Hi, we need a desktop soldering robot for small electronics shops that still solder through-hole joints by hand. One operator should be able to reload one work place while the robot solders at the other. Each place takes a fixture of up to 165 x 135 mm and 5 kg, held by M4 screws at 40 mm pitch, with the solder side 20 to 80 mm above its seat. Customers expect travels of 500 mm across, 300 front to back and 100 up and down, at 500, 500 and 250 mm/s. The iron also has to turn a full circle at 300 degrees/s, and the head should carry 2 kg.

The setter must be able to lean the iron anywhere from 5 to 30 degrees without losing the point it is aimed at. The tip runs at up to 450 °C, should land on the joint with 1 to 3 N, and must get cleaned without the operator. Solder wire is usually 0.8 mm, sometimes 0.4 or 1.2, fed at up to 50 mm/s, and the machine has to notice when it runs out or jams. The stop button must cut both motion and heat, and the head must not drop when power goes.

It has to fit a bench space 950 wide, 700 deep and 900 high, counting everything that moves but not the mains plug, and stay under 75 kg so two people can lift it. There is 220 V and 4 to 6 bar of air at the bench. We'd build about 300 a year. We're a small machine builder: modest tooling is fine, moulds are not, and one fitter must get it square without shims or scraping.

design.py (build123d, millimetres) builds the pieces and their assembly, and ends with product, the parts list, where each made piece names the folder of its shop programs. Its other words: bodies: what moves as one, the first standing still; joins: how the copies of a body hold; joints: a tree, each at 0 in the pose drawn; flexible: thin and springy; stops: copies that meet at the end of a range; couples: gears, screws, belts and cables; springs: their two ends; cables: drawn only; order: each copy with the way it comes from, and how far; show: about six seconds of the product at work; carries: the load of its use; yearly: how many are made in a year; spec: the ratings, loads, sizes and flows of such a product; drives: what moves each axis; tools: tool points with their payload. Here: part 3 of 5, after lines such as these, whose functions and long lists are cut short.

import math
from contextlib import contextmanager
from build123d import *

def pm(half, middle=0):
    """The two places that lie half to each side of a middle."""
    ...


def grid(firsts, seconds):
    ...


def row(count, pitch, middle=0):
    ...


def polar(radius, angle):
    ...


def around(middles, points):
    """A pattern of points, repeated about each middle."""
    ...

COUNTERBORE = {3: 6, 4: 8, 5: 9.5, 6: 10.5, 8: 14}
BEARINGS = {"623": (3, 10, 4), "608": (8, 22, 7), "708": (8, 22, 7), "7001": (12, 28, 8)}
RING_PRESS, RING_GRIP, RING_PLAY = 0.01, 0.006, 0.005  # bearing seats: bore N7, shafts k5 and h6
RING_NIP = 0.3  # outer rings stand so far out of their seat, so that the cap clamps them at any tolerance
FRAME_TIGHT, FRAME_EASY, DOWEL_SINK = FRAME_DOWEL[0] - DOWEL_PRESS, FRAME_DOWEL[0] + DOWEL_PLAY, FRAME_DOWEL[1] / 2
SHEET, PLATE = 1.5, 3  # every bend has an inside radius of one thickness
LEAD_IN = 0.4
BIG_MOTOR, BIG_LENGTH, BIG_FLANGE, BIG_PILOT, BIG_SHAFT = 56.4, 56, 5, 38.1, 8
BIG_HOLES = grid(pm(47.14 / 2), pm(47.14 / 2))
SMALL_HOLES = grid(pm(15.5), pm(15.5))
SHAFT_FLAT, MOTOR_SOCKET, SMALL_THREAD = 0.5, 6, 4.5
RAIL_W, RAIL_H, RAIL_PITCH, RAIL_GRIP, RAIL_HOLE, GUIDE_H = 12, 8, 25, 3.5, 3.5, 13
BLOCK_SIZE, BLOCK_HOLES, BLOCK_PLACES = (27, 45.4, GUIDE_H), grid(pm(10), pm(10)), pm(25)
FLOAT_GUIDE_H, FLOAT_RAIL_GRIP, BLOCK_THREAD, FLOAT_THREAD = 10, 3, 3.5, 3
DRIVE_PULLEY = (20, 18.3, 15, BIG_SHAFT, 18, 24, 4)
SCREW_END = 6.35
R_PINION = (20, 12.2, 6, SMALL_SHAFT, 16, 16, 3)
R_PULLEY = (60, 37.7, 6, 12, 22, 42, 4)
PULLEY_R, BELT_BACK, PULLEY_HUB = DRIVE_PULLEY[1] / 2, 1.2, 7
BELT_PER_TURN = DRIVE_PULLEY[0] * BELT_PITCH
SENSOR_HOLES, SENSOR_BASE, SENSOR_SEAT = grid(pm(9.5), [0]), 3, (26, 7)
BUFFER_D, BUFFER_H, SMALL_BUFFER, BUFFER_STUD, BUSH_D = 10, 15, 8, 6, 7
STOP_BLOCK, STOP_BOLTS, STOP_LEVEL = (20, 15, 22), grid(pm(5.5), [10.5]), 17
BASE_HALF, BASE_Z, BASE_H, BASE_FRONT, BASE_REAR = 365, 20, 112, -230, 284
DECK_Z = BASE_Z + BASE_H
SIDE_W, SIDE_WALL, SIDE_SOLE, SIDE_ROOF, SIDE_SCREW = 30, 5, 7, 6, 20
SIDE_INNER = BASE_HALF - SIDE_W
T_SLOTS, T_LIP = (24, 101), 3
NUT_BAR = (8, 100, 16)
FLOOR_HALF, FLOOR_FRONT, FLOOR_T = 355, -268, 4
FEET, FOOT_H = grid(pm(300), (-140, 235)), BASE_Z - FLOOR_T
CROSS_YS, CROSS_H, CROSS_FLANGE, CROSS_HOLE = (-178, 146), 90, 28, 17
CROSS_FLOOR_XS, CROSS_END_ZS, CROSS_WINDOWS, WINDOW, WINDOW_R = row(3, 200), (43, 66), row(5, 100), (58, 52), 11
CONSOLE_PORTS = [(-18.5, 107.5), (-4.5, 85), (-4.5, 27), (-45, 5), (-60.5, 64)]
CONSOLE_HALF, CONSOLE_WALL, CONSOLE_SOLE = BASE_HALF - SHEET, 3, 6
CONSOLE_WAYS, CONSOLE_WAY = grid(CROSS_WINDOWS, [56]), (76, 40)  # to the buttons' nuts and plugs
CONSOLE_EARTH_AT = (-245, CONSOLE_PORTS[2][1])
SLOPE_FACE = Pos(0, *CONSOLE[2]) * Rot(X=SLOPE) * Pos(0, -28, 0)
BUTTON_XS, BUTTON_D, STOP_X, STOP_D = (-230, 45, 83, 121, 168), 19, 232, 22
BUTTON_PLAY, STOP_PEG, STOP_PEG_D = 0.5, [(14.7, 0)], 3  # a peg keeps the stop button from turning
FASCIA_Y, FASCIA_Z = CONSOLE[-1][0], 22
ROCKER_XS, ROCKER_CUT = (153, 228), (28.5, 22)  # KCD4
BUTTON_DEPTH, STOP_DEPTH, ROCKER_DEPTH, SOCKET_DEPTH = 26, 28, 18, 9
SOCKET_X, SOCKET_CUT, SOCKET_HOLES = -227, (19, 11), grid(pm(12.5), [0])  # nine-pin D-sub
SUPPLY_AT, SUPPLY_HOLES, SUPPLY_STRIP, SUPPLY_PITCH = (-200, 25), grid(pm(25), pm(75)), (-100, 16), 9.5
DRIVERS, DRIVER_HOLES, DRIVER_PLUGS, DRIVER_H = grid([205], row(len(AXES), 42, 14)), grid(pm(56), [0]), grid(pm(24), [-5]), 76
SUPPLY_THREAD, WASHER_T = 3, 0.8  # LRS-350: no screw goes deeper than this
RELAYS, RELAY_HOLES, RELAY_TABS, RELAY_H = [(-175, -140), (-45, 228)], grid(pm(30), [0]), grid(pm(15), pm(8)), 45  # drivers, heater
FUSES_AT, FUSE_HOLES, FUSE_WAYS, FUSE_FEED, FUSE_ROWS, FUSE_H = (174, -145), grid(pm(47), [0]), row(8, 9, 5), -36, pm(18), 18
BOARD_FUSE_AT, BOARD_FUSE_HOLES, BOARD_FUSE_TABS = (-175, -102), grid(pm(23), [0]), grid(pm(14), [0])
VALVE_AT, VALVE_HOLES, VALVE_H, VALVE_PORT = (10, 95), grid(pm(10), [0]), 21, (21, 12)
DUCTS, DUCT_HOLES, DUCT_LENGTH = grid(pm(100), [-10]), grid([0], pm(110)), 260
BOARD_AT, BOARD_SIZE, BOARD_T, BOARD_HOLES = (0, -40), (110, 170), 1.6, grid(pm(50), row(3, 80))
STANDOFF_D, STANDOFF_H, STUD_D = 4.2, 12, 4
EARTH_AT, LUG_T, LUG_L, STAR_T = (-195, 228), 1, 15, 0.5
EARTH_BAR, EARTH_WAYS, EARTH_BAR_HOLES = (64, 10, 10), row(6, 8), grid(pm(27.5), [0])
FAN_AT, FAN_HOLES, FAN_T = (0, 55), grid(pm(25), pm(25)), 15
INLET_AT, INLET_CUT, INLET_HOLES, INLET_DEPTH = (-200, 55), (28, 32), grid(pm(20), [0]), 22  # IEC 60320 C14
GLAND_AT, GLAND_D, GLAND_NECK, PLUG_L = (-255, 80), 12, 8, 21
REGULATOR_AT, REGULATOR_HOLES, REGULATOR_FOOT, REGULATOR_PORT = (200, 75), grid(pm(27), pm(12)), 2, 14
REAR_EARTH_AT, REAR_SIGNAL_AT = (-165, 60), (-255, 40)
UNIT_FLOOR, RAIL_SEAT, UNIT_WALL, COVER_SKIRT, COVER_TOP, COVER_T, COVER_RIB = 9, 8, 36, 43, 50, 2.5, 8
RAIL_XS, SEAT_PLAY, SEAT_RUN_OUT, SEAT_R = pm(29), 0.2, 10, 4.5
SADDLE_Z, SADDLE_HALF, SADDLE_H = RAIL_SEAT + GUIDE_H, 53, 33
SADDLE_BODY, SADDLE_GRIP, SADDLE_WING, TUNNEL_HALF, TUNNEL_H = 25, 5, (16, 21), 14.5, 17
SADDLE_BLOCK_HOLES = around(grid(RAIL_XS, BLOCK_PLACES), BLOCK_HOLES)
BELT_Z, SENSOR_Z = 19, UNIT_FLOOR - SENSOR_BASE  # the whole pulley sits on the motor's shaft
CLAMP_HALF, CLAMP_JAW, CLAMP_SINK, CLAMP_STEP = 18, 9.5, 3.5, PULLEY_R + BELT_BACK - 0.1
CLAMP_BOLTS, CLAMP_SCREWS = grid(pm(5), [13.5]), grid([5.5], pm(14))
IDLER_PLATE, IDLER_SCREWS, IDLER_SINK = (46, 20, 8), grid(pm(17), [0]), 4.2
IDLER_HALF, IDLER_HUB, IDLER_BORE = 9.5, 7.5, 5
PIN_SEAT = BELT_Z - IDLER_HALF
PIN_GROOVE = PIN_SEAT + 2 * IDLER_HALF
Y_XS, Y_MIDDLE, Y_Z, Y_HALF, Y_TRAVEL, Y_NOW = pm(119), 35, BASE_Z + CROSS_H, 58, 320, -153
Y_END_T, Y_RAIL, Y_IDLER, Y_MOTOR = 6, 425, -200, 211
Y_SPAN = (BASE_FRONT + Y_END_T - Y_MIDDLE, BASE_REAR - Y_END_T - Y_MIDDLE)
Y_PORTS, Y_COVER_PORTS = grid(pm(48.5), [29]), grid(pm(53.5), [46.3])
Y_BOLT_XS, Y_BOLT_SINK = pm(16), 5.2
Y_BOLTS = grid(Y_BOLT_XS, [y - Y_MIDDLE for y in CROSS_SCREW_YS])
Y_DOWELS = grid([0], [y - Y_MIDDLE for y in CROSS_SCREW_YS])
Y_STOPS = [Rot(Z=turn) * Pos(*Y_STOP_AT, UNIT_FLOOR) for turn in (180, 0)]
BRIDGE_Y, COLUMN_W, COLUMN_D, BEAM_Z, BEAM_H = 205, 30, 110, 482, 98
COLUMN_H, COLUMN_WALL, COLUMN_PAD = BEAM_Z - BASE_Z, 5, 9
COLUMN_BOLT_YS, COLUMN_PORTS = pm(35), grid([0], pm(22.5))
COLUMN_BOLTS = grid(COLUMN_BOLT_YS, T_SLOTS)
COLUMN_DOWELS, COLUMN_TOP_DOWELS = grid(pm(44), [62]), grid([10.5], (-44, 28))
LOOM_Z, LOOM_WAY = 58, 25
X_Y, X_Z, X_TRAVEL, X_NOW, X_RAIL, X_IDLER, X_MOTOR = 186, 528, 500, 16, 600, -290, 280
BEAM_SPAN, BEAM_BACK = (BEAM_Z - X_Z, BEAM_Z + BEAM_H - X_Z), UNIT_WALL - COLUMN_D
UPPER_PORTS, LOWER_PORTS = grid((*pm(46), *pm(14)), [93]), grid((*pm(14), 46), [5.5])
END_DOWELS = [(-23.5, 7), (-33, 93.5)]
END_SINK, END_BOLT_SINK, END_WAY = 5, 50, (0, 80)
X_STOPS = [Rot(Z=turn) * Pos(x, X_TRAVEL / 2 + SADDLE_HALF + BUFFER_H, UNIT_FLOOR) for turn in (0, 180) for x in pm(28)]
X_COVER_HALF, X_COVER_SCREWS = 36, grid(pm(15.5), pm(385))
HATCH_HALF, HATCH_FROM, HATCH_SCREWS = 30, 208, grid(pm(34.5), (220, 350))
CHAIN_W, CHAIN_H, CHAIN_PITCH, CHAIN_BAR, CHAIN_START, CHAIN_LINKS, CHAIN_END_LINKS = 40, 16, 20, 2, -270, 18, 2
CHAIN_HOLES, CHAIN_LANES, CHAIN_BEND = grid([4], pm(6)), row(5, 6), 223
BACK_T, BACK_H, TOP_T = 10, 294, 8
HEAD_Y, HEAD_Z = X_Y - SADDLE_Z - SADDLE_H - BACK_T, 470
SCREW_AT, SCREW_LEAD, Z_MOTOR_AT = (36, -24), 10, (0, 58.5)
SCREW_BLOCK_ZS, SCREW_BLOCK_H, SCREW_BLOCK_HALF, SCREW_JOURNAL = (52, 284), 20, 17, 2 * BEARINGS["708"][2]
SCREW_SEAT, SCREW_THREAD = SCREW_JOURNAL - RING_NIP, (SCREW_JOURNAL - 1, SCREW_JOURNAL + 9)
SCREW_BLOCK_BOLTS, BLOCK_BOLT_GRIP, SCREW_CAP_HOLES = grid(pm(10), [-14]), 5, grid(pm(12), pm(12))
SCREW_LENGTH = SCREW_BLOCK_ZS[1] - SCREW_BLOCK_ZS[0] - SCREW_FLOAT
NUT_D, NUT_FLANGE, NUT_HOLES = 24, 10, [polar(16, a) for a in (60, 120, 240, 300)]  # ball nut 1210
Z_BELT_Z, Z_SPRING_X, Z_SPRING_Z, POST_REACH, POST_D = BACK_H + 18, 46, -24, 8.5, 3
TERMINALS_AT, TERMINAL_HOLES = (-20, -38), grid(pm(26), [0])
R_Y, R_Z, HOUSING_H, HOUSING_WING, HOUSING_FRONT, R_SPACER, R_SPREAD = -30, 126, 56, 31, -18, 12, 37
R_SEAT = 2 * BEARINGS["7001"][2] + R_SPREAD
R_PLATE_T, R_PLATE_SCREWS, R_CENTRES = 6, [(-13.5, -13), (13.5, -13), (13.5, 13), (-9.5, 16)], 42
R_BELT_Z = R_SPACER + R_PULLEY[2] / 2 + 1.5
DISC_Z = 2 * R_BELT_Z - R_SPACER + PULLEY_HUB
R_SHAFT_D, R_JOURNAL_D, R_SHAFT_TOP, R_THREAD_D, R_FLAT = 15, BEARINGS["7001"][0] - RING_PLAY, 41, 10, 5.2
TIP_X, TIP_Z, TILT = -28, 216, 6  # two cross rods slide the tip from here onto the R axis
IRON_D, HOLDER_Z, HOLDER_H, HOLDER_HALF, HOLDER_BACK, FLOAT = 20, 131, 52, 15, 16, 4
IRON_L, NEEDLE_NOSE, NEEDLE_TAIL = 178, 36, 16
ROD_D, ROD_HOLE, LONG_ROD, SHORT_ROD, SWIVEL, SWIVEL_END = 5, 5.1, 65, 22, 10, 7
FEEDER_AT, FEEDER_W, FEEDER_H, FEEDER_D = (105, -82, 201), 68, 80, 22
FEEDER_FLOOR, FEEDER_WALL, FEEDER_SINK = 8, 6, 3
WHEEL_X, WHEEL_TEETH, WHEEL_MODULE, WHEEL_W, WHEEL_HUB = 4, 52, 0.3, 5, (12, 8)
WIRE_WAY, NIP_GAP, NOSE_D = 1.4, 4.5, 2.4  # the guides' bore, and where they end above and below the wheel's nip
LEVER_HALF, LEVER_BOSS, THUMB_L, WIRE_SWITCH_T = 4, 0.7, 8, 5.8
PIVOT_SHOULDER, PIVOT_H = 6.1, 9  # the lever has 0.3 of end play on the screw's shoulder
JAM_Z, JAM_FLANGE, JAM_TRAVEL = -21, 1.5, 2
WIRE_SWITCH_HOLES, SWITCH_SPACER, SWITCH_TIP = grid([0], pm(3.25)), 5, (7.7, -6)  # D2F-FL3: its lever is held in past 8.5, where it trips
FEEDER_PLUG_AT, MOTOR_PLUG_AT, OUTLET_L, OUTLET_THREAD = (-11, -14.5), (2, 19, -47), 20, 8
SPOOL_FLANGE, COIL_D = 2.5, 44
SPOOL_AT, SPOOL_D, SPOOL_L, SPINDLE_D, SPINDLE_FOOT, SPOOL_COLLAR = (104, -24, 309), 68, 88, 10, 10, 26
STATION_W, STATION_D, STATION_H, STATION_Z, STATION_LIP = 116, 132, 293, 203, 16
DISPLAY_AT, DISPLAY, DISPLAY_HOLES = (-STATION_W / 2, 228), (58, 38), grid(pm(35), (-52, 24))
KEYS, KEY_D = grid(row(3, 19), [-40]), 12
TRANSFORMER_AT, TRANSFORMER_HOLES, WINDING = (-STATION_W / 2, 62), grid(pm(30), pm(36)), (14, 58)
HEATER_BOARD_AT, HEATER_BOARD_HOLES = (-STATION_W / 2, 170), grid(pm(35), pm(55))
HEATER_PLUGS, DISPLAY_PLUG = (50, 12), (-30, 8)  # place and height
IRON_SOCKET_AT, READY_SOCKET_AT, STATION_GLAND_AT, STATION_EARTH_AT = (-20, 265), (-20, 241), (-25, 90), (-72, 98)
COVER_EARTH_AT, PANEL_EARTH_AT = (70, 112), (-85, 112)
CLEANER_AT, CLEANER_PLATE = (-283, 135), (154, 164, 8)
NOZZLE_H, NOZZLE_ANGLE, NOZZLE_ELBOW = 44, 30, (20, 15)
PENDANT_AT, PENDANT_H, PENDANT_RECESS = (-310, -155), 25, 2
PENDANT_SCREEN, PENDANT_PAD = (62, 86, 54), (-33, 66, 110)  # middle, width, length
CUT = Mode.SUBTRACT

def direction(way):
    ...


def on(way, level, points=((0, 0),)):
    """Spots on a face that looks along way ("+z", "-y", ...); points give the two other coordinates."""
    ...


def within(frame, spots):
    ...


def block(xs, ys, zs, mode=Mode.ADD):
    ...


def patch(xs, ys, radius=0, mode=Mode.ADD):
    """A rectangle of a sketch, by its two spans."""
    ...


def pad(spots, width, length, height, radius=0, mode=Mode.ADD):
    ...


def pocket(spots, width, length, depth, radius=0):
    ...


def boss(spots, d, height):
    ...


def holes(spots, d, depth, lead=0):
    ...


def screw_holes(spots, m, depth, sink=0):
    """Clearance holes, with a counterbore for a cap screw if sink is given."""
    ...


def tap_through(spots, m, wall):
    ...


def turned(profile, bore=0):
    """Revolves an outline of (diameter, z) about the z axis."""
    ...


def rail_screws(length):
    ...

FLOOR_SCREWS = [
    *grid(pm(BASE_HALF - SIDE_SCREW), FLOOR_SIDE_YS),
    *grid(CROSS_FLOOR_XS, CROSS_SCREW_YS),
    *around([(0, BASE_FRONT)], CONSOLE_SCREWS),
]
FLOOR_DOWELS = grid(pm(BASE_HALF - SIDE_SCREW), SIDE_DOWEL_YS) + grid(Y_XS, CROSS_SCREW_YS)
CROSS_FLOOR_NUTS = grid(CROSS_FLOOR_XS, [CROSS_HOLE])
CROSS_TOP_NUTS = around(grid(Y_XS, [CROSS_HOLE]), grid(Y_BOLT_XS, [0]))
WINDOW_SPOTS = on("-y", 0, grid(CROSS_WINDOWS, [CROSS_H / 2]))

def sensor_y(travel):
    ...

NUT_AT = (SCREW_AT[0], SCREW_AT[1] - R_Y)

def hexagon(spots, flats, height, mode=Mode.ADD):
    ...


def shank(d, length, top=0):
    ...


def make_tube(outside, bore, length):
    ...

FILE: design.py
def make_rotor(size, length, shaft, reach):
    with BuildPart() as rotor:
        turned([(shaft, 5 - length), (shaft, reach - 0.5), (shaft - 1, reach)])
        boss(on("-z", -8.1), 0.6 * size, length - 16.2)
        block((shaft / 2 - SHAFT_FLAT, shaft), pm(shaft), (2.5, reach), CUT)
    return rotor.part


def hub_middle(width):
    return -width / 2 - 1.5 - PULLEY_HUB / 2


def toothed_rim(teeth, outside, width, flange):
    half = width / 2 + 0.5
    with BuildSketch() as section:
        Circle(outside / 2)
        with PolarLocations(outside / 2 - 0.2, teeth, 180 / teeth):
            Circle(outside / teeth, mode=CUT)
    extrude(section.sketch, half, both=True)
    boss(on("+z", half) + on("-z", -half), flange, 1)


def make_pulley(teeth, outside, width, bore, hub, flange, screw):
    with BuildPart() as pulley:
        toothed_rim(teeth, outside, width, flange)
        boss(on("-z", hub_middle(width) + PULLEY_HUB / 2), hub, PULLEY_HUB)
        Hole(bore / 2)
        tap_through(on("+x", hub / 2, [(0, hub_middle(width))]), screw, hub / 2)
    return pulley.part


def make_idler():
    teeth, outside, width, _, _, flange, _ = DRIVE_PULLEY
    with BuildPart() as idler:
        toothed_rim(teeth, outside, width, flange)
        Hole(IDLER_HUB / 2 + 0.05)
    return idler.part


def make_belt(first, second, centres, back=BELT_BACK):
    # A toothed belt is drawn as its corded back
    lean = math.degrees(math.acos((first[1] - second[1]) / 2 / centres))
    with BuildPart() as belt:
        with BuildSketch():
            for grown, mode in ((back, Mode.ADD), (0, CUT)):
                near, far = first[1] / 2 + grown, second[1] / 2 + grown
                (ax, ay), (bx, by) = polar(near, lean), polar(far, lean)
                with BuildLine():
                    ThreePointArc((ax, ay), (-near, 0), (ax, -ay))
                    Line((ax, -ay), (centres + bx, -by))
                    ThreePointArc((centres + bx, -by), (centres + far, 0), (centres + bx, by))
                    Line((centres + bx, by), (ax, ay))
                make_face(mode=mode)
        extrude(amount=first[2] / 2, both=True)
    return belt.part


def make_rail(length, width=RAIL_W, height=RAIL_H, pitch=RAIL_PITCH, grip=RAIL_GRIP):
    with BuildPart() as rail:
        with BuildSketch(Plane.XZ):
            patch(pm(width / 2), (0, height))
            with Locations(grid(pm(width / 2), [height - 2.5])):
                Rectangle(1.6, 1.6, rotation=45, mode=CUT)
        extrude(amount=length / 2, both=True)
        spots = on("+z", height, grid([0], row(round(length / pitch), pitch)))
        holes(spots, RAIL_HOLE, height)
        holes(spots, COUNTERBORE[3], height - grip)
    return rail.part


def make_guide_block(size=BLOCK_SIZE, rail=(RAIL_W, RAIL_H), pattern=BLOCK_HOLES, thread=BLOCK_THREAD):
    width, length, height = size
    with BuildPart() as carriage:
        block(pm(width / 2), pm(length / 2 - 5.5), (2.5, height))
        block(pm(width / 2 - 0.4), pm(length / 2), (2.5, height - 0.4))  # end caps with wipers
        with BuildSketch(Plane.XZ):
            patch(pm(rail[0] / 2 + 0.04), (0, rail[1] + 0.04))
            with Locations(grid(pm(rail[0] / 2 + 0.06), [rail[1] - 2.5])):
                Rectangle(1.6, 1.6, rotation=45, mode=CUT)
        extrude(amount=length / 2, both=True, mode=CUT)
        holes(on("+z", height, pattern), 3, thread)
    return carriage.part


def make_ball_screw():
    """Above its M8 x 1 thread the end steps down, so that the nuts pass over it."""
    top, neck = Z_BELT_Z + 9 - SCREW_BLOCK_ZS[1] + SCREW_SEAT, SCREW_THREAD[1]
    journals = [(7, -SCREW_LENGTH), (8 + RING_GRIP, 0.5 - SCREW_LENGTH), (8 + RING_GRIP, 0), (8, 0), (8, neck)]
    with BuildPart() as screw:
        turned([*journals, (SCREW_END, neck + 1), (SCREW_END, top - 0.5), (SCREW_END - 1, top)])
        boss(on("-z", 0), 12, SCREW_LENGTH - BEARINGS["608"][2])
        block((SCREW_END / 2 - SHAFT_FLAT, 4), pm(4), (neck + 3, top), CUT)
    return screw.part


def make_ball_nut():
    with BuildPart() as nut:
        with BuildSketch():
            Circle(20)
            Rectangle(30, 40, mode=Mode.INTERSECT)
        extrude(amount=NUT_FLANGE)
        boss(on("-z", 0), NUT_D, 25)
        Hole(6.04)
        screw_holes(on("+z", NUT_FLANGE, NUT_HOLES), 4, NUT_FLANGE)
    return nut.part


def make_buffer(thread, d, height):
    with BuildPart() as buffer:
        turned([*shank(thread, BUFFER_STUD), (d, 0), (d, height)])
    return buffer.part


def make_bush(d, length):
    with BuildPart() as bush:
        turned([(d - 1, -length), (d + 0.2, 2 - length), (d + 0.2, 0), (d + 3, 0), (d + 2, 1)], d - 2.9)
    return bush.part


def make_edge_guard(width, length):
    with BuildPart() as guard:
        for grown, level, height, mode in ((0.1, -PLATE - 1, PLATE + 1, Mode.ADD), (3, 0, 1, Mode.ADD), (-1, -PLATE - 1, PLATE + 2, CUT)):
            pad(on("+z", level), width + 2 * grown, length + 2 * grown, height, WINDOW_R + grown, mode)
    return guard.part


def make_spring_post():
    with BuildPart() as post:
        turned([*shank(4, 6), (7, 0), (7, 2), (POST_D, 2), (POST_D, 2 * POST_REACH - 2), (6, 2 * POST_REACH - 2), (6, 2 * POST_REACH)])
    return post.part


def make_home_sensor():
    with BuildPart() as sensor:
        pad(on("+z", 0), 25, 6, SENSOR_BASE, 3)
        pad(on("+z", 0, grid(pm(4), [0])), 4.6, 6, 11)
        screw_holes(on("-z", 0, SENSOR_HOLES), 3, SENSOR_BASE)
    return sensor.part


def make_foot():
    with BuildPart() as foot:
        turned([(34, -FOOT_H), (40, 0), (8, 0), (8, 13)])
    return foot.part


def make_station_foot():
    with BuildPart() as foot:
        turned([(11.8, -8), (14, 0)])
    return foot.part


def make_chain(links):
    """A straight run of cable chain, from its end bracket."""
    length = links * CHAIN_PITCH
    middles = row(links, CHAIN_PITCH, length / 2)
    with BuildPart() as chain:
        for way, y in (("+y", CHAIN_W / 2 - 3), ("-y", 3 - CHAIN_W / 2)):
            pad(on(way, y, [(length / 2, CHAIN_H / 2)]), length, CHAIN_H - 2, 1.5)
            pad(on(way, y, grid(middles, [CHAIN_H / 2])), CHAIN_PITCH - 1, CHAIN_H, 3, 3)
        pad(on("+z", 0, grid(middles, [0])), 12, CHAIN_W - 2, CHAIN_BAR)
        pad(on("-z", CHAIN_H, grid(middles[1:], [0])), 12, CHAIN_W - 2, CHAIN_BAR)
        block((0, 8), pm(CHAIN_W / 2 - 3), (0, CHAIN_BAR))
        screw_holes(on("-z", 0, CHAIN_HOLES), 3, CHAIN_BAR)
    return chain.part


def make_supply():
    with BuildPart() as supply:
        pad(on("+z", 0), 115, 215, 30)
        strip, level = SUPPLY_STRIP
        block(pm(50), pm(8, strip), (level, 30), CUT)
        pad(on("+z", level, grid(row(10, SUPPLY_PITCH), [strip])), 1.2, 13, 6)
        holes(on("+z", 30, [(15, 55)]), 56, 2)
        pocket(on("+z", 30, grid(row(10, 9), [-55])), 4, 45, 1)
        holes(on("-z", 0, SUPPLY_HOLES), 4, SUPPLY_THREAD)
    return supply.part


def make_driver():
    with BuildPart() as driver:
        pad(on("+z", 0), 118, 34, PLATE)
        pad(on("+z", 0), 100, 34, DRIVER_H - 10)
        pocket(on("+y", 17, grid(row(9, 10), [36])), 6, 60, 8)
        pad(on("-z", DRIVER_H, DRIVER_PLUGS), 36, 10, 10)  # signal plug and power plug
        screw_holes(on("-z", 0, DRIVER_HOLES), 4, PLATE)
    return driver.part


def make_relay():
    with BuildPart() as relay:
        pad(on("+z", 0), 70, 34, PLATE, 4)
        pad(on("+z", 0), 50, 34, RELAY_H - 5, 2)
        pad(on("-z", RELAY_H, RELAY_TABS), 6.3, 3, 5)
        screw_holes(on("-z", 0, RELAY_HOLES), 4, PLATE)
    return relay.part


def make_fuse_block():
    """Eight blade fuses on one feed along the rear row; the front row is the 0 V bus."""
    with BuildPart() as fuses:
        pad(on("+z", 0), 104, 50, PLATE, 4)
        pad(on("+z", 0), 84, 50, FUSE_H - 2, 2)
        boss(on("-z", FUSE_H, grid([FUSE_FEED, *FUSE_WAYS], FUSE_ROWS)), 7, 2)
        pad(on("+z", FUSE_H - 2, grid(FUSE_WAYS, [0])), 5, 19, 12)
        screw_holes(on("-z", 0, FUSE_HOLES), 4, PLATE)
    return fuses.part


def make_fuse_holder():
    with BuildPart() as holder:
        pad(on("+z", 0), 56, 14, PLATE, 3)
        pad(on("+z", 0), 36, 14, FUSE_H - 5, 1)
        pad(on("-z", FUSE_H, BOARD_FUSE_TABS), 3, 6.3, 5)
        pad(on("+z", FUSE_H - 5), 19, 5, 12)
        screw_holes(on("-z", 0, BOARD_FUSE_HOLES), 4, PLATE)
    return holder.part

def make_earth_bar():
    """A screw terminal for each earth wire."""
    _, width, height = EARTH_BAR
    with BuildPart() as bar:
        pad(on("+z", 0), *EARTH_BAR)
        boss(on("+z", height, grid(EARTH_WAYS, [0])), 4, 3)
        holes(on("+y", width / 2, grid(EARTH_WAYS, [height / 2])), 4, width)
        screw_holes(on("-z", 0, EARTH_BAR_HOLES), 4, height)
    return bar.part


def make_valve():
    with BuildPart() as valve:
        block(pm(16), pm(11), (0, VALVE_H))
        block((-55, -16), pm(11), (0, 30))  # coil
        reach, level = VALVE_PORT
        boss(on("+y", -reach, [(0, level)]), 11, 2 * reach)
        holes(on("+y", reach, [(0, level)]), 2.5, 2 * reach)
        screw_holes(on("-z", 0, VALVE_HOLES), 4, VALVE_H)
    return valve.part


def make_regulator():
    """Its outlet goes through the rear panel; the shop's air comes in from the side."""
    with BuildPart() as regulator:
        pad(on("+z", 0), 64, 34, REGULATOR_FOOT, 3)
        block(pm(20), pm(17), (REGULATOR_FOOT, 42))
        boss(on("-y", -17, [(0, 22)]), 28, 14)  # knob
        boss(on("+y", 17, [(0, 22)]), 32, 50)  # bowl
        boss(on("+y", 67, [(0, 22)]), 9, 10)
        boss(on("-z", 0) + on("+x", 20, [(0, 22)]), 11, REGULATOR_PORT)
        holes(on("-z", -REGULATOR_PORT), 2.5, 37)
        holes(on("+x", 20 + REGULATOR_PORT, [(0, 22)]), 6, 37)
        screw_holes(on("-z", 0, REGULATOR_HOLES), 3, REGULATOR_FOOT)
    return regulator.part


def make_duct():
    with BuildPart() as duct:
        pad(on("+z", 0), 40, DUCT_LENGTH, 45)
        pocket(on("+z", 45), 37, DUCT_LENGTH, 45 - PLATE)
        pocket(on("+z", 45, grid([0], row(12, 20))), 40, 8, 35)
        screw_holes(on("-z", 0, DUCT_HOLES), 4, PLATE)
    return duct.part


def make_terminal_block():
    with BuildPart() as terminals:
        pad(on("-z", 0), 60, 14, PLATE, 2)
        pad(on("-z", 0), 44, 14, 22)
        pocket(on("-y", -7, grid(row(12, 3.5), (-8, -16))), 2.4, 2.4, 1)
        screw_holes(on("+z", 0, TERMINAL_HOLES), 3, PLATE)
    return terminals.part


def make_earth_lug():
    with BuildPart() as lug:
        boss(on("+z", 0), 9, LUG_T)
        block(pm(2.5), (0, 7), (0, LUG_T))
        block(pm(2.5), (7, LUG_L), (0, 5))
        Hole(2.15)
    return lug.part


def make_fan():
    with BuildPart() as fan:
        with BuildSketch():
            RectangleRounded(60, 60, 4)
            Circle(28.5, mode=CUT)
            Circle(13)
            with PolarLocations(20, 7):
                Rectangle(19, 5, rotation=20)
        extrude(amount=FAN_T)
        screw_holes(on("-z", 0, FAN_HOLES), 3, FAN_T)
    return fan.part


def make_inlet():
    with BuildPart() as inlet:
        pad(on("+z", 0), 48, 35, PLATE, 5)
        pad(on("-z", 0), INLET_CUT[0] - 0.6, INLET_CUT[1] - 0.6, INLET_DEPTH, 2)
        pocket(on("+z", PLATE, [(0, -5)]), 24, 16, 17, 3)
        pad(on("+z", -14, [(-7, -3), (7, -3), (0, -7)]), 2, 4, 14)
        pocket(on("+z", PLATE, [(0, 10)]), 22, 8, 1)  # fuse drawer
        screw_holes(on("-z", 0, INLET_HOLES), 3, PLATE)
    return inlet.part


def make_gland():
    with BuildPart() as gland:
        turned([(GLAND_D, -GLAND_NECK), (GLAND_D, 5.5), (16.8, 5.5), (16.8, 16), (12, 22)])
        hexagon(on("+z", 0), 15, 3.5)
        Hole(3.25)
    return gland.part


def make_round_plug():
    """GX12 panel socket with its keyed plug."""
    with BuildPart() as plug:
        turned([(GLAND_D, -GLAND_NECK), (GLAND_D, 0), (16, 0), (16, 12), (14, 13), (14, PLUG_L - 1), (9, PLUG_L)])
    return plug.part


def make_button():
    with BuildPart() as button:
        turned([(14, -BUTTON_DEPTH), (14, -14), (BUTTON_D, -14), (BUTTON_D, 0), (22, 0), (22, 0.8), (19.5, 2)])
        holes(on("+z", 2), 16, 1.5)
        boss(on("+z", 0), 14.5, 2.2)
    return button.part


def make_stop_button():
    with BuildPart() as stop:
        turned([(18, -STOP_DEPTH), (18, -14), (STOP_D, -14), (STOP_D, 0), (36, 0), (36, 2), (27, 3), (27, 9), (32, 9), (32, 17)])
        fillet(stop.edges().sort_by(Axis.Z)[-1], 5)
        boss(on("-z", 0, STOP_PEG), STOP_PEG_D, 2.5)
    return stop.part


def make_rocker(cut, wall):
    """Snap-in rocker switch: two sprung barbs catch behind the panel."""
    width, length = cut
    with BuildPart() as rocker:
        pad(on("+z", 0), width + 3, length + 3, 2, 1)
        pad(on("-z", 0), width - 0.2, length - 0.2, ROCKER_DEPTH, 2.2)
        with BuildSketch(Plane.YZ):
            Polygon((3 - length / 2, 2), (length / 2 - 3, 2), (length / 2 - 4, 7), (0, 4), (3 - length / 2, 3.5), align=None)
        extrude(amount=width / 2 - 3, both=True)
        with BuildSketch(Plane.XZ):
            Polygon((width / 2 - 0.1, -wall - 6), (width / 2 + 0.5, -wall), (width / 2 - 0.1, -wall), align=None)
            mirror(about=Plane.YZ)
        extrude(amount=3, both=True)
        pocket(on("+z", 0, grid(pm(width / 2 - 1.6), [0])), 1, 8, 14)
    return rocker.part


def make_pendant_socket():
    with BuildPart() as socket:
        pad(on("+z", 0), 31, 12.5, 1, 1.5)
        pad(on("-z", 0), SOCKET_CUT[0] - 0.6, SOCKET_CUT[1] - 0.6, SOCKET_DEPTH, 2.2)
        with BuildSketch() as shell:
            Trapezoid(17, 8, 80, rotation=180)
            fillet(shell.vertices(), 2)
        extrude(amount=6)
        holes(on("+z", 6, grid(row(5, 2.77), [1.4]) + grid(row(4, 2.77), [-1.4])), 1.1, 4)
        holes(on("+z", 1, SOCKET_HOLES), 3.2, 1)
    return socket.part


def make_pendant():
    half = [(26, -108), (41, -102), (41, -12), (53, 8), (53, 100), (30, 107)]
    with BuildPart() as pendant:
        with BuildSketch() as outline:
            Polygon(*half, *[(-x, y) for x, y in half[::-1]], align=None)
            fillet(outline.vertices(), 14)
        extrude(amount=PENDANT_H)
        fillet(pendant.edges().group_by(Axis.Z)[-1] + pendant.edges().group_by(Axis.Z)[0], 6.5)
        with BuildSketch(Plane.XY.offset(PENDANT_H / 2)):  # the seam between its shells
            add(outline.sketch)
            offset(amount=-0.6, mode=CUT)
        extrude(amount=0.4, both=True, mode=CUT)
        for middle, width, length in (PENDANT_SCREEN, PENDANT_PAD):
            pocket(on("+z", PENDANT_H, [(0, middle)]), width, length, PENDANT_RECESS, 3)
        pocket(on("-y", -108, [(0, PENDANT_H / 2)]), 34, 11, 5, 2)
        pad(on("-y", -103, [(0, PENDANT_H / 2)]), 17, 8, 4, 2)
    return pendant.part


def make_pendant_screen():
    with BuildPart() as screen:
        pad(on("+z", 0), *PENDANT_SCREEN[1:], 1, 3)
    return screen.part


def make_pendant_keypad():
    with BuildPart() as keypad:
        pad(on("+z", 0), *PENDANT_PAD[1:], 1.5, 3)
        pad(on("+z", 1.5, grid(row(5, 12.5), row(7, 15))), 10, 12, 1.5, 2)
    return keypad.part


def make_display_board():
    """Its front lies on the standoffs; the display reaches through the panel."""
    with BuildPart() as board:
        block(pm(40), (-57, 29), (-BOARD_T, 0))
        pad(on("+z", 0), *DISPLAY, STANDOFF_H + 0.5, 1)
        pocket(on("+z", STANDOFF_H + 0.5), DISPLAY[0] - 7, DISPLAY[1] - 9, 1)
        boss(on("+z", STANDOFF_H + 0.5, grid(pm(DISPLAY[0] / 2 - 1.75), [0])), 3, 1)  # the bezel's screw heads
        pad(on("-z", -BOARD_T, [(0, DISPLAY_PLUG[0])]), 20, 6, DISPLAY_PLUG[1])
        holes(on("+z", 0, DISPLAY_HOLES), 3.2, BOARD_T)
    return board.part


def make_station_key():
    with BuildPart() as key:
        boss(on("+z", 0), KEY_D, STANDOFF_H + 2.5)
        fillet(key.edges().sort_by(Axis.Z)[-1], 1.5)
    return key.part


def make_heater_board():
    with BuildPart() as board:
        pad(on("+z", 0), 80, 120, BOARD_T)
        pad(on("+z", BOARD_T, [(-12, 0)]), 36, 60, 4)
        pad(on("+z", BOARD_T, grid(row(6, 6.8, -12), [0])), 2, 60, 26)  # heat sink
        boss(on("+z", BOARD_T, grid([22], pm(14))), 18, 28)
        pad(on("+z", BOARD_T, grid([0], pm(HEATER_PLUGS[0]))), 30, 9, HEATER_PLUGS[1])
        holes(on("-z", 0, HEATER_BOARD_HOLES), 3.2, BOARD_T)
    return board.part


def make_transformer():
    with BuildPart() as transformer:
        pad(on("+z", 0), 76, 84, SHEET, 3)
        pad(on("+z", 0), 80, 44, 72)
        pad(on("+z", WINDING[0]), 56, 62, WINDING[1] - WINDING[0], 8)
        screw_holes(on("-z", 0, TRANSFORMER_HOLES), 4, SHEET)
    return transformer.part


def make_iron():
    with BuildPart() as iron:
        sleeve = [(10, 24), (14, 30), (14, 68), (IRON_D, 70)]
        turned([*sleeve, (IRON_D, HOLDER_Z + HOLDER_H / 2 - 1), (12, HOLDER_Z + HOLDER_H / 2 - 1), (12, 168), (8, IRON_L)])
        hexagon(on("+z", 60), 17, 8)
        holes(on("-z", 24), 6, 12)
    return iron.part


def make_tip():
    with BuildPart() as tip:
        turned([(1.2, 0), (4.5, 9), (9, 14), (9, 24), (6, 24), (6, 34)])
    return tip.part


def make_needle():
    """Its origin lies in the swivel block, its nose points down."""
    with BuildPart() as needle:
        turned([(2, -NEEDLE_NOSE), (2, -18), (ROD_D, -14), (ROD_D, 7), (8, 7), (8, NEEDLE_TAIL)], 1.2)
    return needle.part


def make_air_nozzle():
    """A blow tube behind a throttle elbow."""
    with BuildPart() as nozzle:
        turned([(3, -30), (3, -16), (ROD_D, -12), (ROD_D, 7), (11, 7), (11, 22), (5, 22), (5, 27), (9, 27), (9, 33)])
        boss(on("+x", 0, [(0, NOZZLE_ELBOW[1])]), 9, NOZZLE_ELBOW[0])
        holes(on("-z", -30), 1.6, 30 + NOZZLE_ELBOW[1])
        holes(on("+x", NOZZLE_ELBOW[0], [(0, NOZZLE_ELBOW[1])]), 2.5, NOZZLE_ELBOW[0] + 1.5)
    return nozzle.part


def make_outlet():
    """The feed tube's fitting, with a countersunk mouth at the wheel. Blocked wire drives it out against its spring."""
    flange, nose, stop = -FEEDER_H / 2 - JAM_Z, NIP_GAP - FEEDER_H / 2, -FEEDER_WALL - JAM_TRAVEL
    with BuildPart() as outlet:
        turned([(NOSE_D, nose), (NOSE_D, flange), (10, flange), (10, flange + JAM_FLANGE), (5, flange + JAM_FLANGE), (5, stop), (4, stop), (4, OUTLET_THREAD)])
        holes(on("-z", nose), WIRE_WAY, FEEDER_H, LEAD_IN)
    return outlet.part


def make_tube_nut():
    with BuildPart() as nut:
        turned([(10, 0), (10, OUTLET_L - 3), (7, OUTLET_L)], 3)
        holes(on("-z", 0), 4, OUTLET_THREAD)
    return nut.part


def make_wire_switch():
    # The lever with its rounded tip is drawn as held in, in one with the case
    reach, along = SWITCH_TIP
    with BuildPart() as switch:
        block((-1.5, 5), pm(6.4), pm(WIRE_SWITCH_T / 2))
        with BuildSketch():
            Polygon((reach - 2.2, along), (reach - 1.8, along), (5.1, 5.4), (4.7, 5.4), align=None)
            with Locations((reach - 1.3, along)):
                Circle(1.3)
        extrude(amount=1.5, both=True)
        holes(on("+z", WIRE_SWITCH_T / 2, WIRE_SWITCH_HOLES), 2.2, WIRE_SWITCH_T)
    return switch.part


def make_pivot_screw():
    with BuildPart() as screw:
        turned([*shank(3, 6), (3.95, 0), (3.95, PIVOT_SHOULDER), (7, PIVOT_SHOULDER), (7, PIVOT_H)])
        hexagon(on("+z", PIVOT_H), 2, -2, CUT)
    return screw.part


def make_thumb_screw():
    with BuildPart() as screw:
        turned([(5, -THUMB_L), (5, 0), (12, 0), (12, 4)])
    return screw.part


def make_cable_tie():
    with BuildPart() as tie:
        pad(on("+z", -2), 10, 7, 4, 3.5)
        block(pm(2.5), (-8, 0), pm(3))
        pocket(on("+z", 3), 8.2, 5.2, 6, 2.6)
    return tie.part


def make_spool():
    with BuildPart() as spool:
        boss(on("+z", 0), 26, SPOOL_L)
        boss(on("+z", 0) + on("-z", SPOOL_L), SPOOL_D, SPOOL_FLANGE)
        Hole(SPINDLE_D / 2 + 0.15)
    return spool.part


def make_solder_coil():
    return make_tube(COIL_D, 26, SPOOL_L - 2 * SPOOL_FLANGE)


# ================================================================ Where each copy stands, in the order of assembly
PLACES, BODIES, ORDER, JOINS = {}, {"frame": []}, [], []
JOINTS, COUPLES, STOPS, DRIVES, SPRINGS = [], [], [], [], []
benches = [ORDER]
STAND = Rot(Z=90)  # the sizes have the console at -y; the robot stands with it toward +x


def point(frame, *at):
    return [round(v, 3) for v in (STAND * frame * Pos(*at or (0, 0, 0))).position]


def heading(frame, way):
    return [round(v, 6) for v in (STAND * frame * Pos(direction(way))).position - (STAND * frame).position]


def copy_of(piece, place, body):
    PLACES.setdefault(piece, []).append(STAND * place)
    name = f"{piece}-{len(PLACES[piece])}"
    BODIES.setdefault(body, []).append(name)
    return name


def step(names, frame, way="+z", travel=40):
    benches[-1].append({"put": names, "from": heading(frame, way), "travel": travel})
    return names


def put(piece, place, way="+z", travel=40, body="frame"):
    """Fits one copy; it comes from way, taken in its own frame."""
    return step([copy_of(piece, place, body)], place, way, travel)[0]


def put_all(piece, frame, spots, body="frame", travel=None):
    """Fits a copy on each spot of one face, along the spot's axis."""
    places = within(frame, spots)
    travel = travel or int(piece.rpartition("x")[2]) + 1
    return step([copy_of(piece, place, body) for place in places], places[0], "+z", travel)


def reached_from(frame, way, travel):
    """Leads the way of the last step further out, round a corner."""
    last = benches[-1][-1]
    if "path" not in last:
        last["path"] = [list(Vector(last.pop("from")) * last.pop("travel"))]
    last["path"].append(list(Vector(heading(frame, way)) * travel))


@contextmanager
def built_aside(name, frame, way="+z", travel=150):
    benches.append([])
    yield
    steps = benches.pop()
    benches[-1].append({"group": name, "steps": steps})
    step(["@" + name], frame, way, travel)


def join(names, other, how):
    JOINS.extend([name, other, how] for name in names)


def press_in(piece, host, frame, spots, travel=10):
    # Clinch nuts, studs and standoffs are drawn without the undercut that the sheet flows into
    join(put_all(piece, frame, spots, travel=travel), host, "press")


def earth_point(name, fastener, travel=40):
    """A toothed washer bites bare metal under the earth wire's lug."""
    place = EARTHS[name]
    put("Toothed washer", place)
    put("Earth lug", place * Pos(0, 0, STAR_T))
    put(fastener, place * Pos(0, 0, STAR_T + LUG_T), travel=travel)


def earth_bar(name):
    """Toothed washers bite bare metal under the bar; gives the spots on its two fixing holes."""
    put_all("Toothed washer", EARTHS[name], on("+z", 0, EARTH_BAR_HOLES), travel=20)
    put("Earth bar", EARTHS[name] * Pos(0, 0, STAR_T), travel=STATION_D)
    return on("+z", STAR_T + EARTH_BAR[2], EARTH_BAR_HOLES)


def joint(name, kind, fixed, moving, frame, way="+z", **more):
    JOINTS.append({"name": name, "type": kind, "on": fixed, "moves": moving, "at": point(frame), "axis": heading(frame, way), **more})


def bearing(size, place, inner_body, outer_body, travel=30):
    rings = [copy_of(f"Bearing {size} inner ring", place, inner_body), copy_of(f"Bearing {size} outer ring", place, outer_body)]
    return step(rings, place, "+z", travel)


def motor(kind, place, fixed, turning):
    return step([copy_of(f"{kind} stator", place, fixed), copy_of(f"{kind} rotor", place, turning)], place, "-z")


def pulley(piece, sizes, place, body, flat=SHAFT_FLAT, way="+z"):
    _, _, width, bore, _, _, screw = sizes
    wheel = put(piece, place, way, 35, body)
    put_all(f"Set screw M{screw}x5", place, on("+x", bore / 2 - flat + 5, [(0, hub_middle(width))]), body, 8)
    return wheel


def belt(piece, place, body):
    # An endless belt goes on with its pulley, or with its motor or idler slid in, and is then tensioned
    name = copy_of(piece, place, body)
    benches[-1].append({"put": [name], "in_place": "threaded"})
    return name


def spring(piece, place, length, first, second, way="+z", travel=25):
    name = put(piece, place, way, travel, first)
    SPRINGS.append({"copy": name, "from": [first, point(place)], "to": [second, point(place, 0, 0, length)]})


BASE = Pos(0, 0, BASE_Z)
LEFT, RIGHT = (BASE * Pos(x, 0) for x in pm(BASE_HALF))
DESK, REAR = BASE * Pos(0, BASE_FRONT), BASE * Pos(0, BASE_REAR)
BOARD = BASE * Pos(*BOARD_AT, STANDOFF_H - FLOOR_T)
Y_UNITS = [Pos(x, Y_MIDDLE, Y_Z) for x in Y_XS]
X_UNIT = Plane((0, X_Y, X_Z), (0, 0, 1), (0, -1, 0)).location
HEAD = Pos(X_NOW, HEAD_Y, HEAD_Z)
TOP = HEAD * Pos(0, 0, BACK_H)
Z_MOTOR = TOP * Pos(Z_MOTOR_AT) * Rot(Z=90)
R_AXIS = HEAD * Pos(0, R_Y, R_Z)
R_MOTOR = R_AXIS * Pos(0, -R_CENTRES) * Rot(Z=90)
TIP = Pos(X_NOW + TIP_X, HEAD_Y + R_Y, TIP_Z)
IRON = TIP * Rot(X=TILT)
TIE = TIP * Pos(42, -58, 158)
FEEDER = HEAD * Pos(FEEDER_AT)
FEED_MOTOR = FEEDER * on("-y", PLATE, [(WHEEL_X, 0)])[0] * Rot(Z=90)
MOTOR_PLUG = FEEDER * Pos(MOTOR_PLUG_AT)
SPOOL = HEAD * Pos(SPOOL_AT) * on("-y", 0)[0]
STATION = Pos(-BASE_HALF - COLUMN_W, BRIDGE_Y - COLUMN_D / 2, STATION_Z)
CLEANER, REGULATOR = Pos(*CLEANER_AT, DECK_Z), REAR * on("+y", PLATE, [REGULATOR_AT])[0]
EARTHS = {
    "floor": BASE * Pos(EARTH_AT),
    "console": DESK * on("+y", 0, [CONSOLE_EARTH_AT])[0] * Rot(Z=-90),
    "rear panel": REAR * on("-y", 0, [REAR_EARTH_AT])[0] * Rot(Z=180),
    "chassis": STATION * on("-y", STATION_D - SHEET, [STATION_EARTH_AT])[0],
    "cover": STATION * on("+x", SHEET - STATION_W, [COVER_EARTH_AT])[0] * Rot(Z=180),
    "front": STATION * on("+y", SHEET, [PANEL_EARTH_AT])[0],
}


def build_base():
    floor = put("Floor", BASE)
    press_in("Standoff", floor, BASE, on("+z", -FLOOR_T, around([BOARD_AT], BOARD_HOLES)))
    press_in("Frame dowel", floor, BASE, on("+z", -FLOOR_T, FLOOR_DOWELS))
    for at in FEET:
        put("Foot", BASE * Pos(*at, -FLOOR_T), "-z", 15)
    put_all("Nut M8", BASE, on("+z", 0, FEET), travel=15)
    members = [BASE * Pos(0, CROSS_YS[0]) * Rot(Z=180), BASE * Pos(0, CROSS_YS[1])]
    for name, place in zip(("front member", "rear member"), members):
        with built_aside(name, place, travel=40):
            member = put("Cross member", place)
            for spots in (on("+z", PLATE, CROSS_FLOOR_NUTS), on("-z", CROSS_H - PLATE, CROSS_TOP_NUTS)):
                press_in("Clinch nut M5", member, place, spots)
                reached_from(place, "+y", 25)
            press_in("Edge guard", member, place, WINDOW_SPOTS)
    for piece, place in (("Left side", LEFT), ("Right side", RIGHT)):
        put(piece, place, travel=BASE_H)
    for place in members:
        for way, x in (("+x", PLATE - SIDE_INNER), ("-x", SIDE_INNER - PLATE)):
            put_all("Cap screw M5x10", place, on(way, x, grid([CROSS_HOLE], CROSS_END_ZS)))
            reached_from(place, "+y", 25)
            reached_from(place, way, 15)
            reached_from(place, "+z", 80)
    with built_aside("console", DESK, "-y", 60):
        console = put("Console", DESK)
        put_all("Push button", DESK * SLOPE_FACE, on("+z", 0, grid(BUTTON_XS, [0])), travel=30)
        put("Stop button", DESK * SLOPE_FACE * Pos(STOP_X, 0))
        for piece, xs in (("Button nut", BUTTON_XS), ("Stop button nut", [STOP_X])):
            for x in xs:
                put_all(piece, DESK * SLOPE_FACE, on("-z", -CONSOLE_WALL, [(x, 0)]), travel=BUTTON_DEPTH)
                reached_from(DESK, "+x", BASE_HALF + 20 - x)
        for piece, x in zip(("Heater rocker", "Mains rocker"), ROCKER_XS):
            join(put_all(piece, DESK, on("-y", FASCIA_Y, [(x, FASCIA_Z)]), travel=25), console, "snap")
        socket = DESK * on("-y", FASCIA_Y, [(SOCKET_X, FASCIA_Z)])[0]
        put("Pendant socket", socket)
        put_all("Button screw M3x6", socket, on("+z", 1, SOCKET_HOLES))
        press_in("Console guard", console, DESK, on("+y", 0, CONSOLE_WAYS))
        earth_point("console", "Cap screw M4x10")
        for way, x, face in (("-x", -BASE_HALF, 0), ("+x", CONSOLE_HALF, SHEET)):
            put("Console cap", DESK * Pos(x, 0), way)
            put_all("Button screw M3x8", DESK * Pos(x, 0), on(way, face, CONSOLE_PORTS))
    put_all("Cap screw M5x10", BASE, on("-z", -FLOOR_T, FLOOR_SCREWS))


def build_electrics():
    put("Power supply", BASE * Pos(SUPPLY_AT), travel=120)
    for piece, level in (("Toothed washer", 0), ("Washer M4", STAR_T), ("Cap screw M4x8", STAR_T + WASHER_T)):
        put_all(piece, BASE, on("-z", -FLOOR_T - level, around([SUPPLY_AT], SUPPLY_HOLES)), travel=9)
    for piece, middles, pattern in (
        ("Stepper driver", DRIVERS, DRIVER_HOLES),
        ("Stop relay", RELAYS, RELAY_HOLES),
        ("Fuse block", [FUSES_AT], FUSE_HOLES),
        ("Fuse holder", [BOARD_FUSE_AT], BOARD_FUSE_HOLES),
        ("Wiring duct", DUCTS, DUCT_HOLES),
    ):
        put_all(piece, BASE, on("+z", 0, middles), travel=120)
        put_all("Cap screw M4x8", BASE, on("+z", PLATE, around(middles, pattern)))
    put("Air valve", BASE * Pos(VALVE_AT), travel=120)
    put_all("Cap screw M4x25", BASE, on("+z", VALVE_H, around([VALVE_AT], VALVE_HOLES)))
    put_all("Cap screw M4x14", EARTHS["floor"], earth_bar("floor"))
    put("Motion board", BOARD, travel=120)
    put_all("Button screw M3x6", BOARD, on("+z", BOARD_T, BOARD_HOLES))


def belt_axis(name, unit, bed, body, saddle_piece, rail, idler_y, motor_y, travel, now):
    """Fits drive, guides and saddle to the bed of X, Y1 or Y2, and gives the saddle's name."""
    turning, idling, kind = f"{name} motor", f"{name} idler", name[0]
    pin = unit * Pos(0, idler_y)
    with built_aside(idling, unit, "-z", 35):
        plate = put("Idler plate", pin)
        axle = put("Idler pin", pin)
        join([axle], plate, "press")
    reached_from(unit, "-y", 140)
    put_all("Cap screw M4x12", pin, on("+z", UNIT_FLOOR - IDLER_SINK, IDLER_SCREWS), travel=20)
    hub = pin * Pos(0, 0, BELT_Z)
    idler, sleeve = step([copy_of("Idler", hub, idling), copy_of("Idler hub", pin * Pos(0, 0, PIN_SEAT), "frame")], unit)
    join([sleeve], axle, "press")
    put("E-clip", pin * Pos(0, 0, PIN_GROOVE), "-x", 10)

    face = unit * Pos(0, motor_y) * Rot(Z=180)
    wheel = face * Pos(0, 0, BELT_Z)
    with built_aside(turning, unit, "-z", 110):
        stepper = motor("Stepper 57", face, "frame", turning)
        driver = pulley("Drive pulley", DRIVE_PULLEY, wheel, turning)
    put_all("Cap screw M4x12", face, on("-z", -BIG_FLANGE, BIG_HOLES))
    press_in("Cable bush", bed, unit, on("-z", 0, [(0, sensor_y(travel))]), 15)
    reached_from(unit, "-y", 150)
    home_sensor(unit * Pos(0, sensor_y(travel), SENSOR_Z), "frame")

    jaw = unit * Pos(0, now, BELT_Z)
    loop = belt(f"{kind} belt", hub * Rot(Z=90), "frame")
    with built_aside(f"{name} clamp", unit):  # screwed together on the bench, and pushed down over the belt's edge and teeth
        clamp = put("Belt clamp", jaw, body=body)
        put("Clamp plate", jaw * Pos(CLAMP_STEP, 0), "+x", body=body)
        put_all("Button screw M3x6", jaw, on("+x", CLAMP_STEP + SHEET, CLAMP_BOLTS), body)
        put("Home flag", jaw, body=body)
        put_all("Button screw M3x6", jaw, on("-x", -SHEET / 2, CLAMP_BOLTS), body)

    for x in RAIL_XS:
        guide(f"{kind} rail", unit * Pos(x, 0, RAIL_SEAT), rail, now, "frame", body)
    seat = unit * Pos(0, now, SADDLE_Z)
    saddle = put(saddle_piece, seat, body=body)
    put_all("Cap screw M3x8", seat, on("+z", SADDLE_GRIP, SADDLE_BLOCK_HOLES), body, 30)
    put_all("Cap screw M3x10", seat, on("+z", SADDLE_BODY - CLAMP_SINK, CLAMP_SCREWS), body, 15)

    joint(turning, "hinge", "frame", turning, wheel)
    joint(idling, "hinge", "frame", idling, hub)
    ratio = 360 / BELT_PER_TURN * (-1 if kind == "X" else 1)
    COUPLES.append({"follows": turning, "drive": name, "ratio": ratio, "between": [driver, clamp], "belt": loop})
    COUPLES.append({"follows": idling, "drive": turning, "between": [idler, driver], "belt": loop})
    DRIVES.append({"joint": name, "by": stepper, "rated": 70, "peak": 125, "speed": 500, "brake": False})  # 0.67 and 1.2 N m
    return saddle


def guide(piece, place, length, now, fixed, moving):
    """A rail goes in with its two blocks on; they are slid to one end while the other half is screwed down."""
    rail = copy_of(piece, place, fixed)
    blocks = [copy_of("Guide block", place * Pos(0, now + y), moving) for y in BLOCK_PLACES]
    step([rail, *blocks], place)
    for end in pm((length - BLOCK_SIZE[1]) / 2 - BLOCK_PLACES[1]):
        put_all("Cap screw M3x10", place, on("+z", RAIL_GRIP, [(0, y) for y in rail_screws(length) if (y < 0) != (end < 0)]), fixed, 16)
        benches[-1][-1]["aside"] = dict.fromkeys(blocks, list(Vector(heading(place, "+y")) * (end - now)))


def home_sensor(place, body):
    put("Home sensor", place, travel=5, body=body)
    put_all("Button screw M3x8", place, on("+z", SENSOR_BASE, SENSOR_HOLES), body)


def end_stop(place, body):
    """Fits a stop block, and gives the name of its buffer."""
    put("Stop block", place, body=body)
    put_all("Cap screw M4x30", place, on("+z", STOP_BLOCK[2], STOP_BOLTS), body)
    return put_all("Buffer", place, on("-y", 0, [(0, STOP_LEVEL)]), body, 10)[0]


def slide(name, fixed, moving, frame, way, span, strikers, buffers, **more):
    joint(name, "slide", fixed, moving, frame, way, range=list(span), **more)
    STOPS.extend({"joint": name, "at": at, "between": pair} for at, *pair in zip(span, strikers, buffers))


def build_y_unit(name, unit):
    body = f"{name} table"
    with built_aside(f"{name} unit", unit):
        bed = put("Y channel", unit)
        press_in("Frame dowel", bed, unit, on("-z", UNIT_FLOOR, Y_DOWELS))
        buffers = [end_stop(unit * stop, "frame") for stop in Y_STOPS]
        saddle = belt_axis(name, unit, bed, body, "Y saddle", Y_RAIL, Y_IDLER, Y_MOTOR, Y_TRAVEL, Y_NOW)
    put_all("Cap screw M5x10", unit, on("+z", UNIT_FLOOR - Y_BOLT_SINK, Y_BOLTS), travel=18)
    slide(name, "frame", body, unit * Pos(0, Y_NOW, SADDLE_Z), "+y", pm(Y_TRAVEL / 2, -Y_NOW), [saddle, saddle], buffers)
    ends = [unit * Pos(0, Y_SPAN[0] - Y_END_T), unit * Pos(0, Y_SPAN[1] + Y_END_T) * Rot(Z=180)]
    for end in ends:
        put("Y end plate", end)
        put_all("Button screw M4x16", end, on("-y", 0, Y_PORTS))
    put("Y cover", unit)
    for end in ends:
        put_all("Button screw M3x12", end, on("-y", 0, Y_COVER_PORTS))

def build_bridge():
    ends = [Pos(x, BRIDGE_Y, BEAM_Z) for x in pm(BASE_HALF)]
    sides = list(zip(("Left", "Right"), ("-x", "+x"), ("+x", "-x"), pm(1), ends))
    for hand, out, inward, sign, _ in sides:
        for z in T_SLOTS:
            put("Nut bar", BASE * Pos(sign * (BASE_HALF - T_LIP - NUT_BAR[0] / 2), BRIDGE_Y, z), "+y", 135)
        upright = BASE * Pos(sign * (BASE_HALF + COLUMN_W / 2), BRIDGE_Y)
        with built_aside(f"{hand} upright", upright, out, 40):
            post = put(f"{hand} column", upright)
            press_in("Column dowel", post, upright, on(inward, sign * (COLUMN_PAD - 1 - COLUMN_W / 2), COLUMN_DOWELS))
            press_in("Frame dowel", post, upright, on("+z", COLUMN_H - DOWEL_SINK, [(-sign * x, y) for x, y in COLUMN_TOP_DOWELS]))
        put_all("Cap screw M8x20", upright, on(out, sign * (COLUMN_PAD - COLUMN_W / 2), COLUMN_BOLTS), travel=45)
    press_in("Loom bush", "Left side-1", LEFT, on("+x", SIDE_W, [(BRIDGE_Y, LOOM_Z)]), 55)
    reached_from(BASE, "+y", 100)
    with built_aside("X unit", X_UNIT, "+x"):
        bed = put("Beam", X_UNIT)
        buffers = [end_stop(X_UNIT * stop, "frame") for stop in X_STOPS][::2]
        saddle = belt_axis("X", X_UNIT, bed, "head", "X saddle", X_RAIL, X_IDLER, X_MOTOR, X_TRAVEL, -X_NOW)
        put("Motor hatch", X_UNIT * Pos(0, X_MOTOR, BEAM_BACK), "-z")
        put_all("Button screw M3x6", X_UNIT, on("-z", BEAM_BACK - SHEET, HATCH_SCREWS))
        for hand, out, _, sign, end in sides:
            press_in("Frame dowel", bed, end, on(out, -sign * DOWEL_SINK, END_DOWELS))
            put(f"{hand} end block", end, out)
            put_all("Button screw M4x40", end, on(out, sign * COLUMN_W, UPPER_PORTS))
            put_all("Cap screw M4x35", end, on(out, sign * (COLUMN_W - END_SINK), LOWER_PORTS), travel=45)
    for *_, sign, end in sides:
        put_all("Cap screw M6x60", end, on("+z", BEAM_H - END_BOLT_SINK, around([(sign * COLUMN_W / 2, 0)], COLUMN_PORTS)), travel=115)
    slide("X", "frame", "head", X_UNIT * Pos(0, -X_NOW, SADDLE_Z), "-y", pm(X_TRAVEL / 2, -X_NOW), [saddle, saddle], buffers)
    put("X cover", X_UNIT)
    put_all("Button screw M4x10", X_UNIT, on("+z", COVER_TOP, X_COVER_SCREWS))
    chain = Pos(CHAIN_START, BRIDGE_Y, BEAM_Z + BEAM_H)
    put("Cable chain", chain)
    put_all("Button screw M3x6", chain, on("+z", CHAIN_BAR, CHAIN_HOLES))


def build_r_unit():
    """The R axis and the ball screw are built into their housing on the bench."""
    housing = put("R housing", R_AXIS, body="Z slide")
    width = BEARINGS["7001"][2]
    join(bearing("7001", R_AXIS * Pos(0, 0, -R_SEAT), "R shaft", "Z slide", HOUSING_H)[1:], housing, "press")
    for piece, body in (("Outer spacer", "Z slide"), ("Inner spacer", "R shaft")):
        put(piece, R_AXIS * Pos(0, 0, width - R_SEAT), travel=HOUSING_H, body=body)
    join(bearing("7001", R_AXIS * Pos(0, 0, -width), "R shaft", "Z slide")[1:], housing, "press")
    put("R motor plate", R_AXIS, body="Z slide")
    put_all("Cap screw M3x12", R_AXIS, on("+z", R_PLATE_T, R_PLATE_SCREWS), "Z slide")
    stepper = motor("Stepper 42", R_MOTOR, "Z slide", "R motor")
    put_all("Cap screw M3x10", R_MOTOR, on("+z", R_PLATE_T, SMALL_HOLES), "Z slide")
    pinion = pulley("R pinion", R_PINION, R_MOTOR * Pos(0, 0, R_BELT_Z), "R motor")
    put("R shaft", R_AXIS, "-z", 100, "R shaft")
    put("Pulley spacer", R_AXIS, body="R shaft")
    wheel = pulley("R pulley", R_PULLEY, R_AXIS * Rot(Z=180) * on("-z", R_BELT_Z)[0], "R shaft", R_PULLEY[3] / 2 - R_FLAT, "-z")
    put("Home disc", R_AXIS * Pos(0, 0, DISC_Z), body="R shaft")
    for level in (0, 5):  # the first nut draws the inner rings onto their spacer, which preloads the pair; the second locks it
        put("Locknut M10", R_AXIS * Pos(0, 0, DISC_Z + SHEET + level), body="R shaft")
    loop = belt("R belt", R_AXIS * Pos(0, 0, R_BELT_Z) * Rot(Z=-90), "Z slide")
    thread = HEAD * Pos(*SCREW_AT, SCREW_BLOCK_ZS[1] - SCREW_SEAT)
    screw, nut = step([copy_of("Ball screw", thread, "Z screw"), copy_of("Ball nut", R_AXIS * Pos(*NUT_AT, -RING_NIP), "Z slide")], HEAD, travel=100)
    put_all("Cap screw M4x16", R_AXIS, on("+z", NUT_FLANGE - RING_NIP, around([NUT_AT], NUT_HOLES)), "Z slide")
    join(bearing("608", thread * on("-z", BEARINGS["608"][2] - SCREW_LENGTH)[0], "Z screw", "head")[:1], screw, "press")
    joint("Z screw", "hinge", "head", "Z screw", thread)
    joint("R", "hinge", "Z slide", "R shaft", R_AXIS, range=[-180, 180])
    joint("R motor", "hinge", "Z slide", "R motor", R_MOTOR)
    COUPLES.append({"follows": "Z screw", "drive": "Z", "ratio": -360 / SCREW_LEAD, "between": [screw, nut], "unit": True})
    COUPLES.append({"follows": "R motor", "drive": "R", "between": [pinion, wheel], "belt": loop})
    DRIVES.append({"joint": "R", "by": stepper, "rated": 0.75, "peak": 1.2, "speed": 300, "brake": False})  # 3 x 0.25 and 0.4 N m


def screw_block(level, travel):
    place = HEAD * Pos(*SCREW_AT, level)
    put("Screw block", place, travel=travel, body="head")
    put_all("Cap screw M4x12", place, on("+y", BLOCK_BOLT_GRIP - SCREW_AT[1], SCREW_BLOCK_BOLTS), "head", 20)
    return place
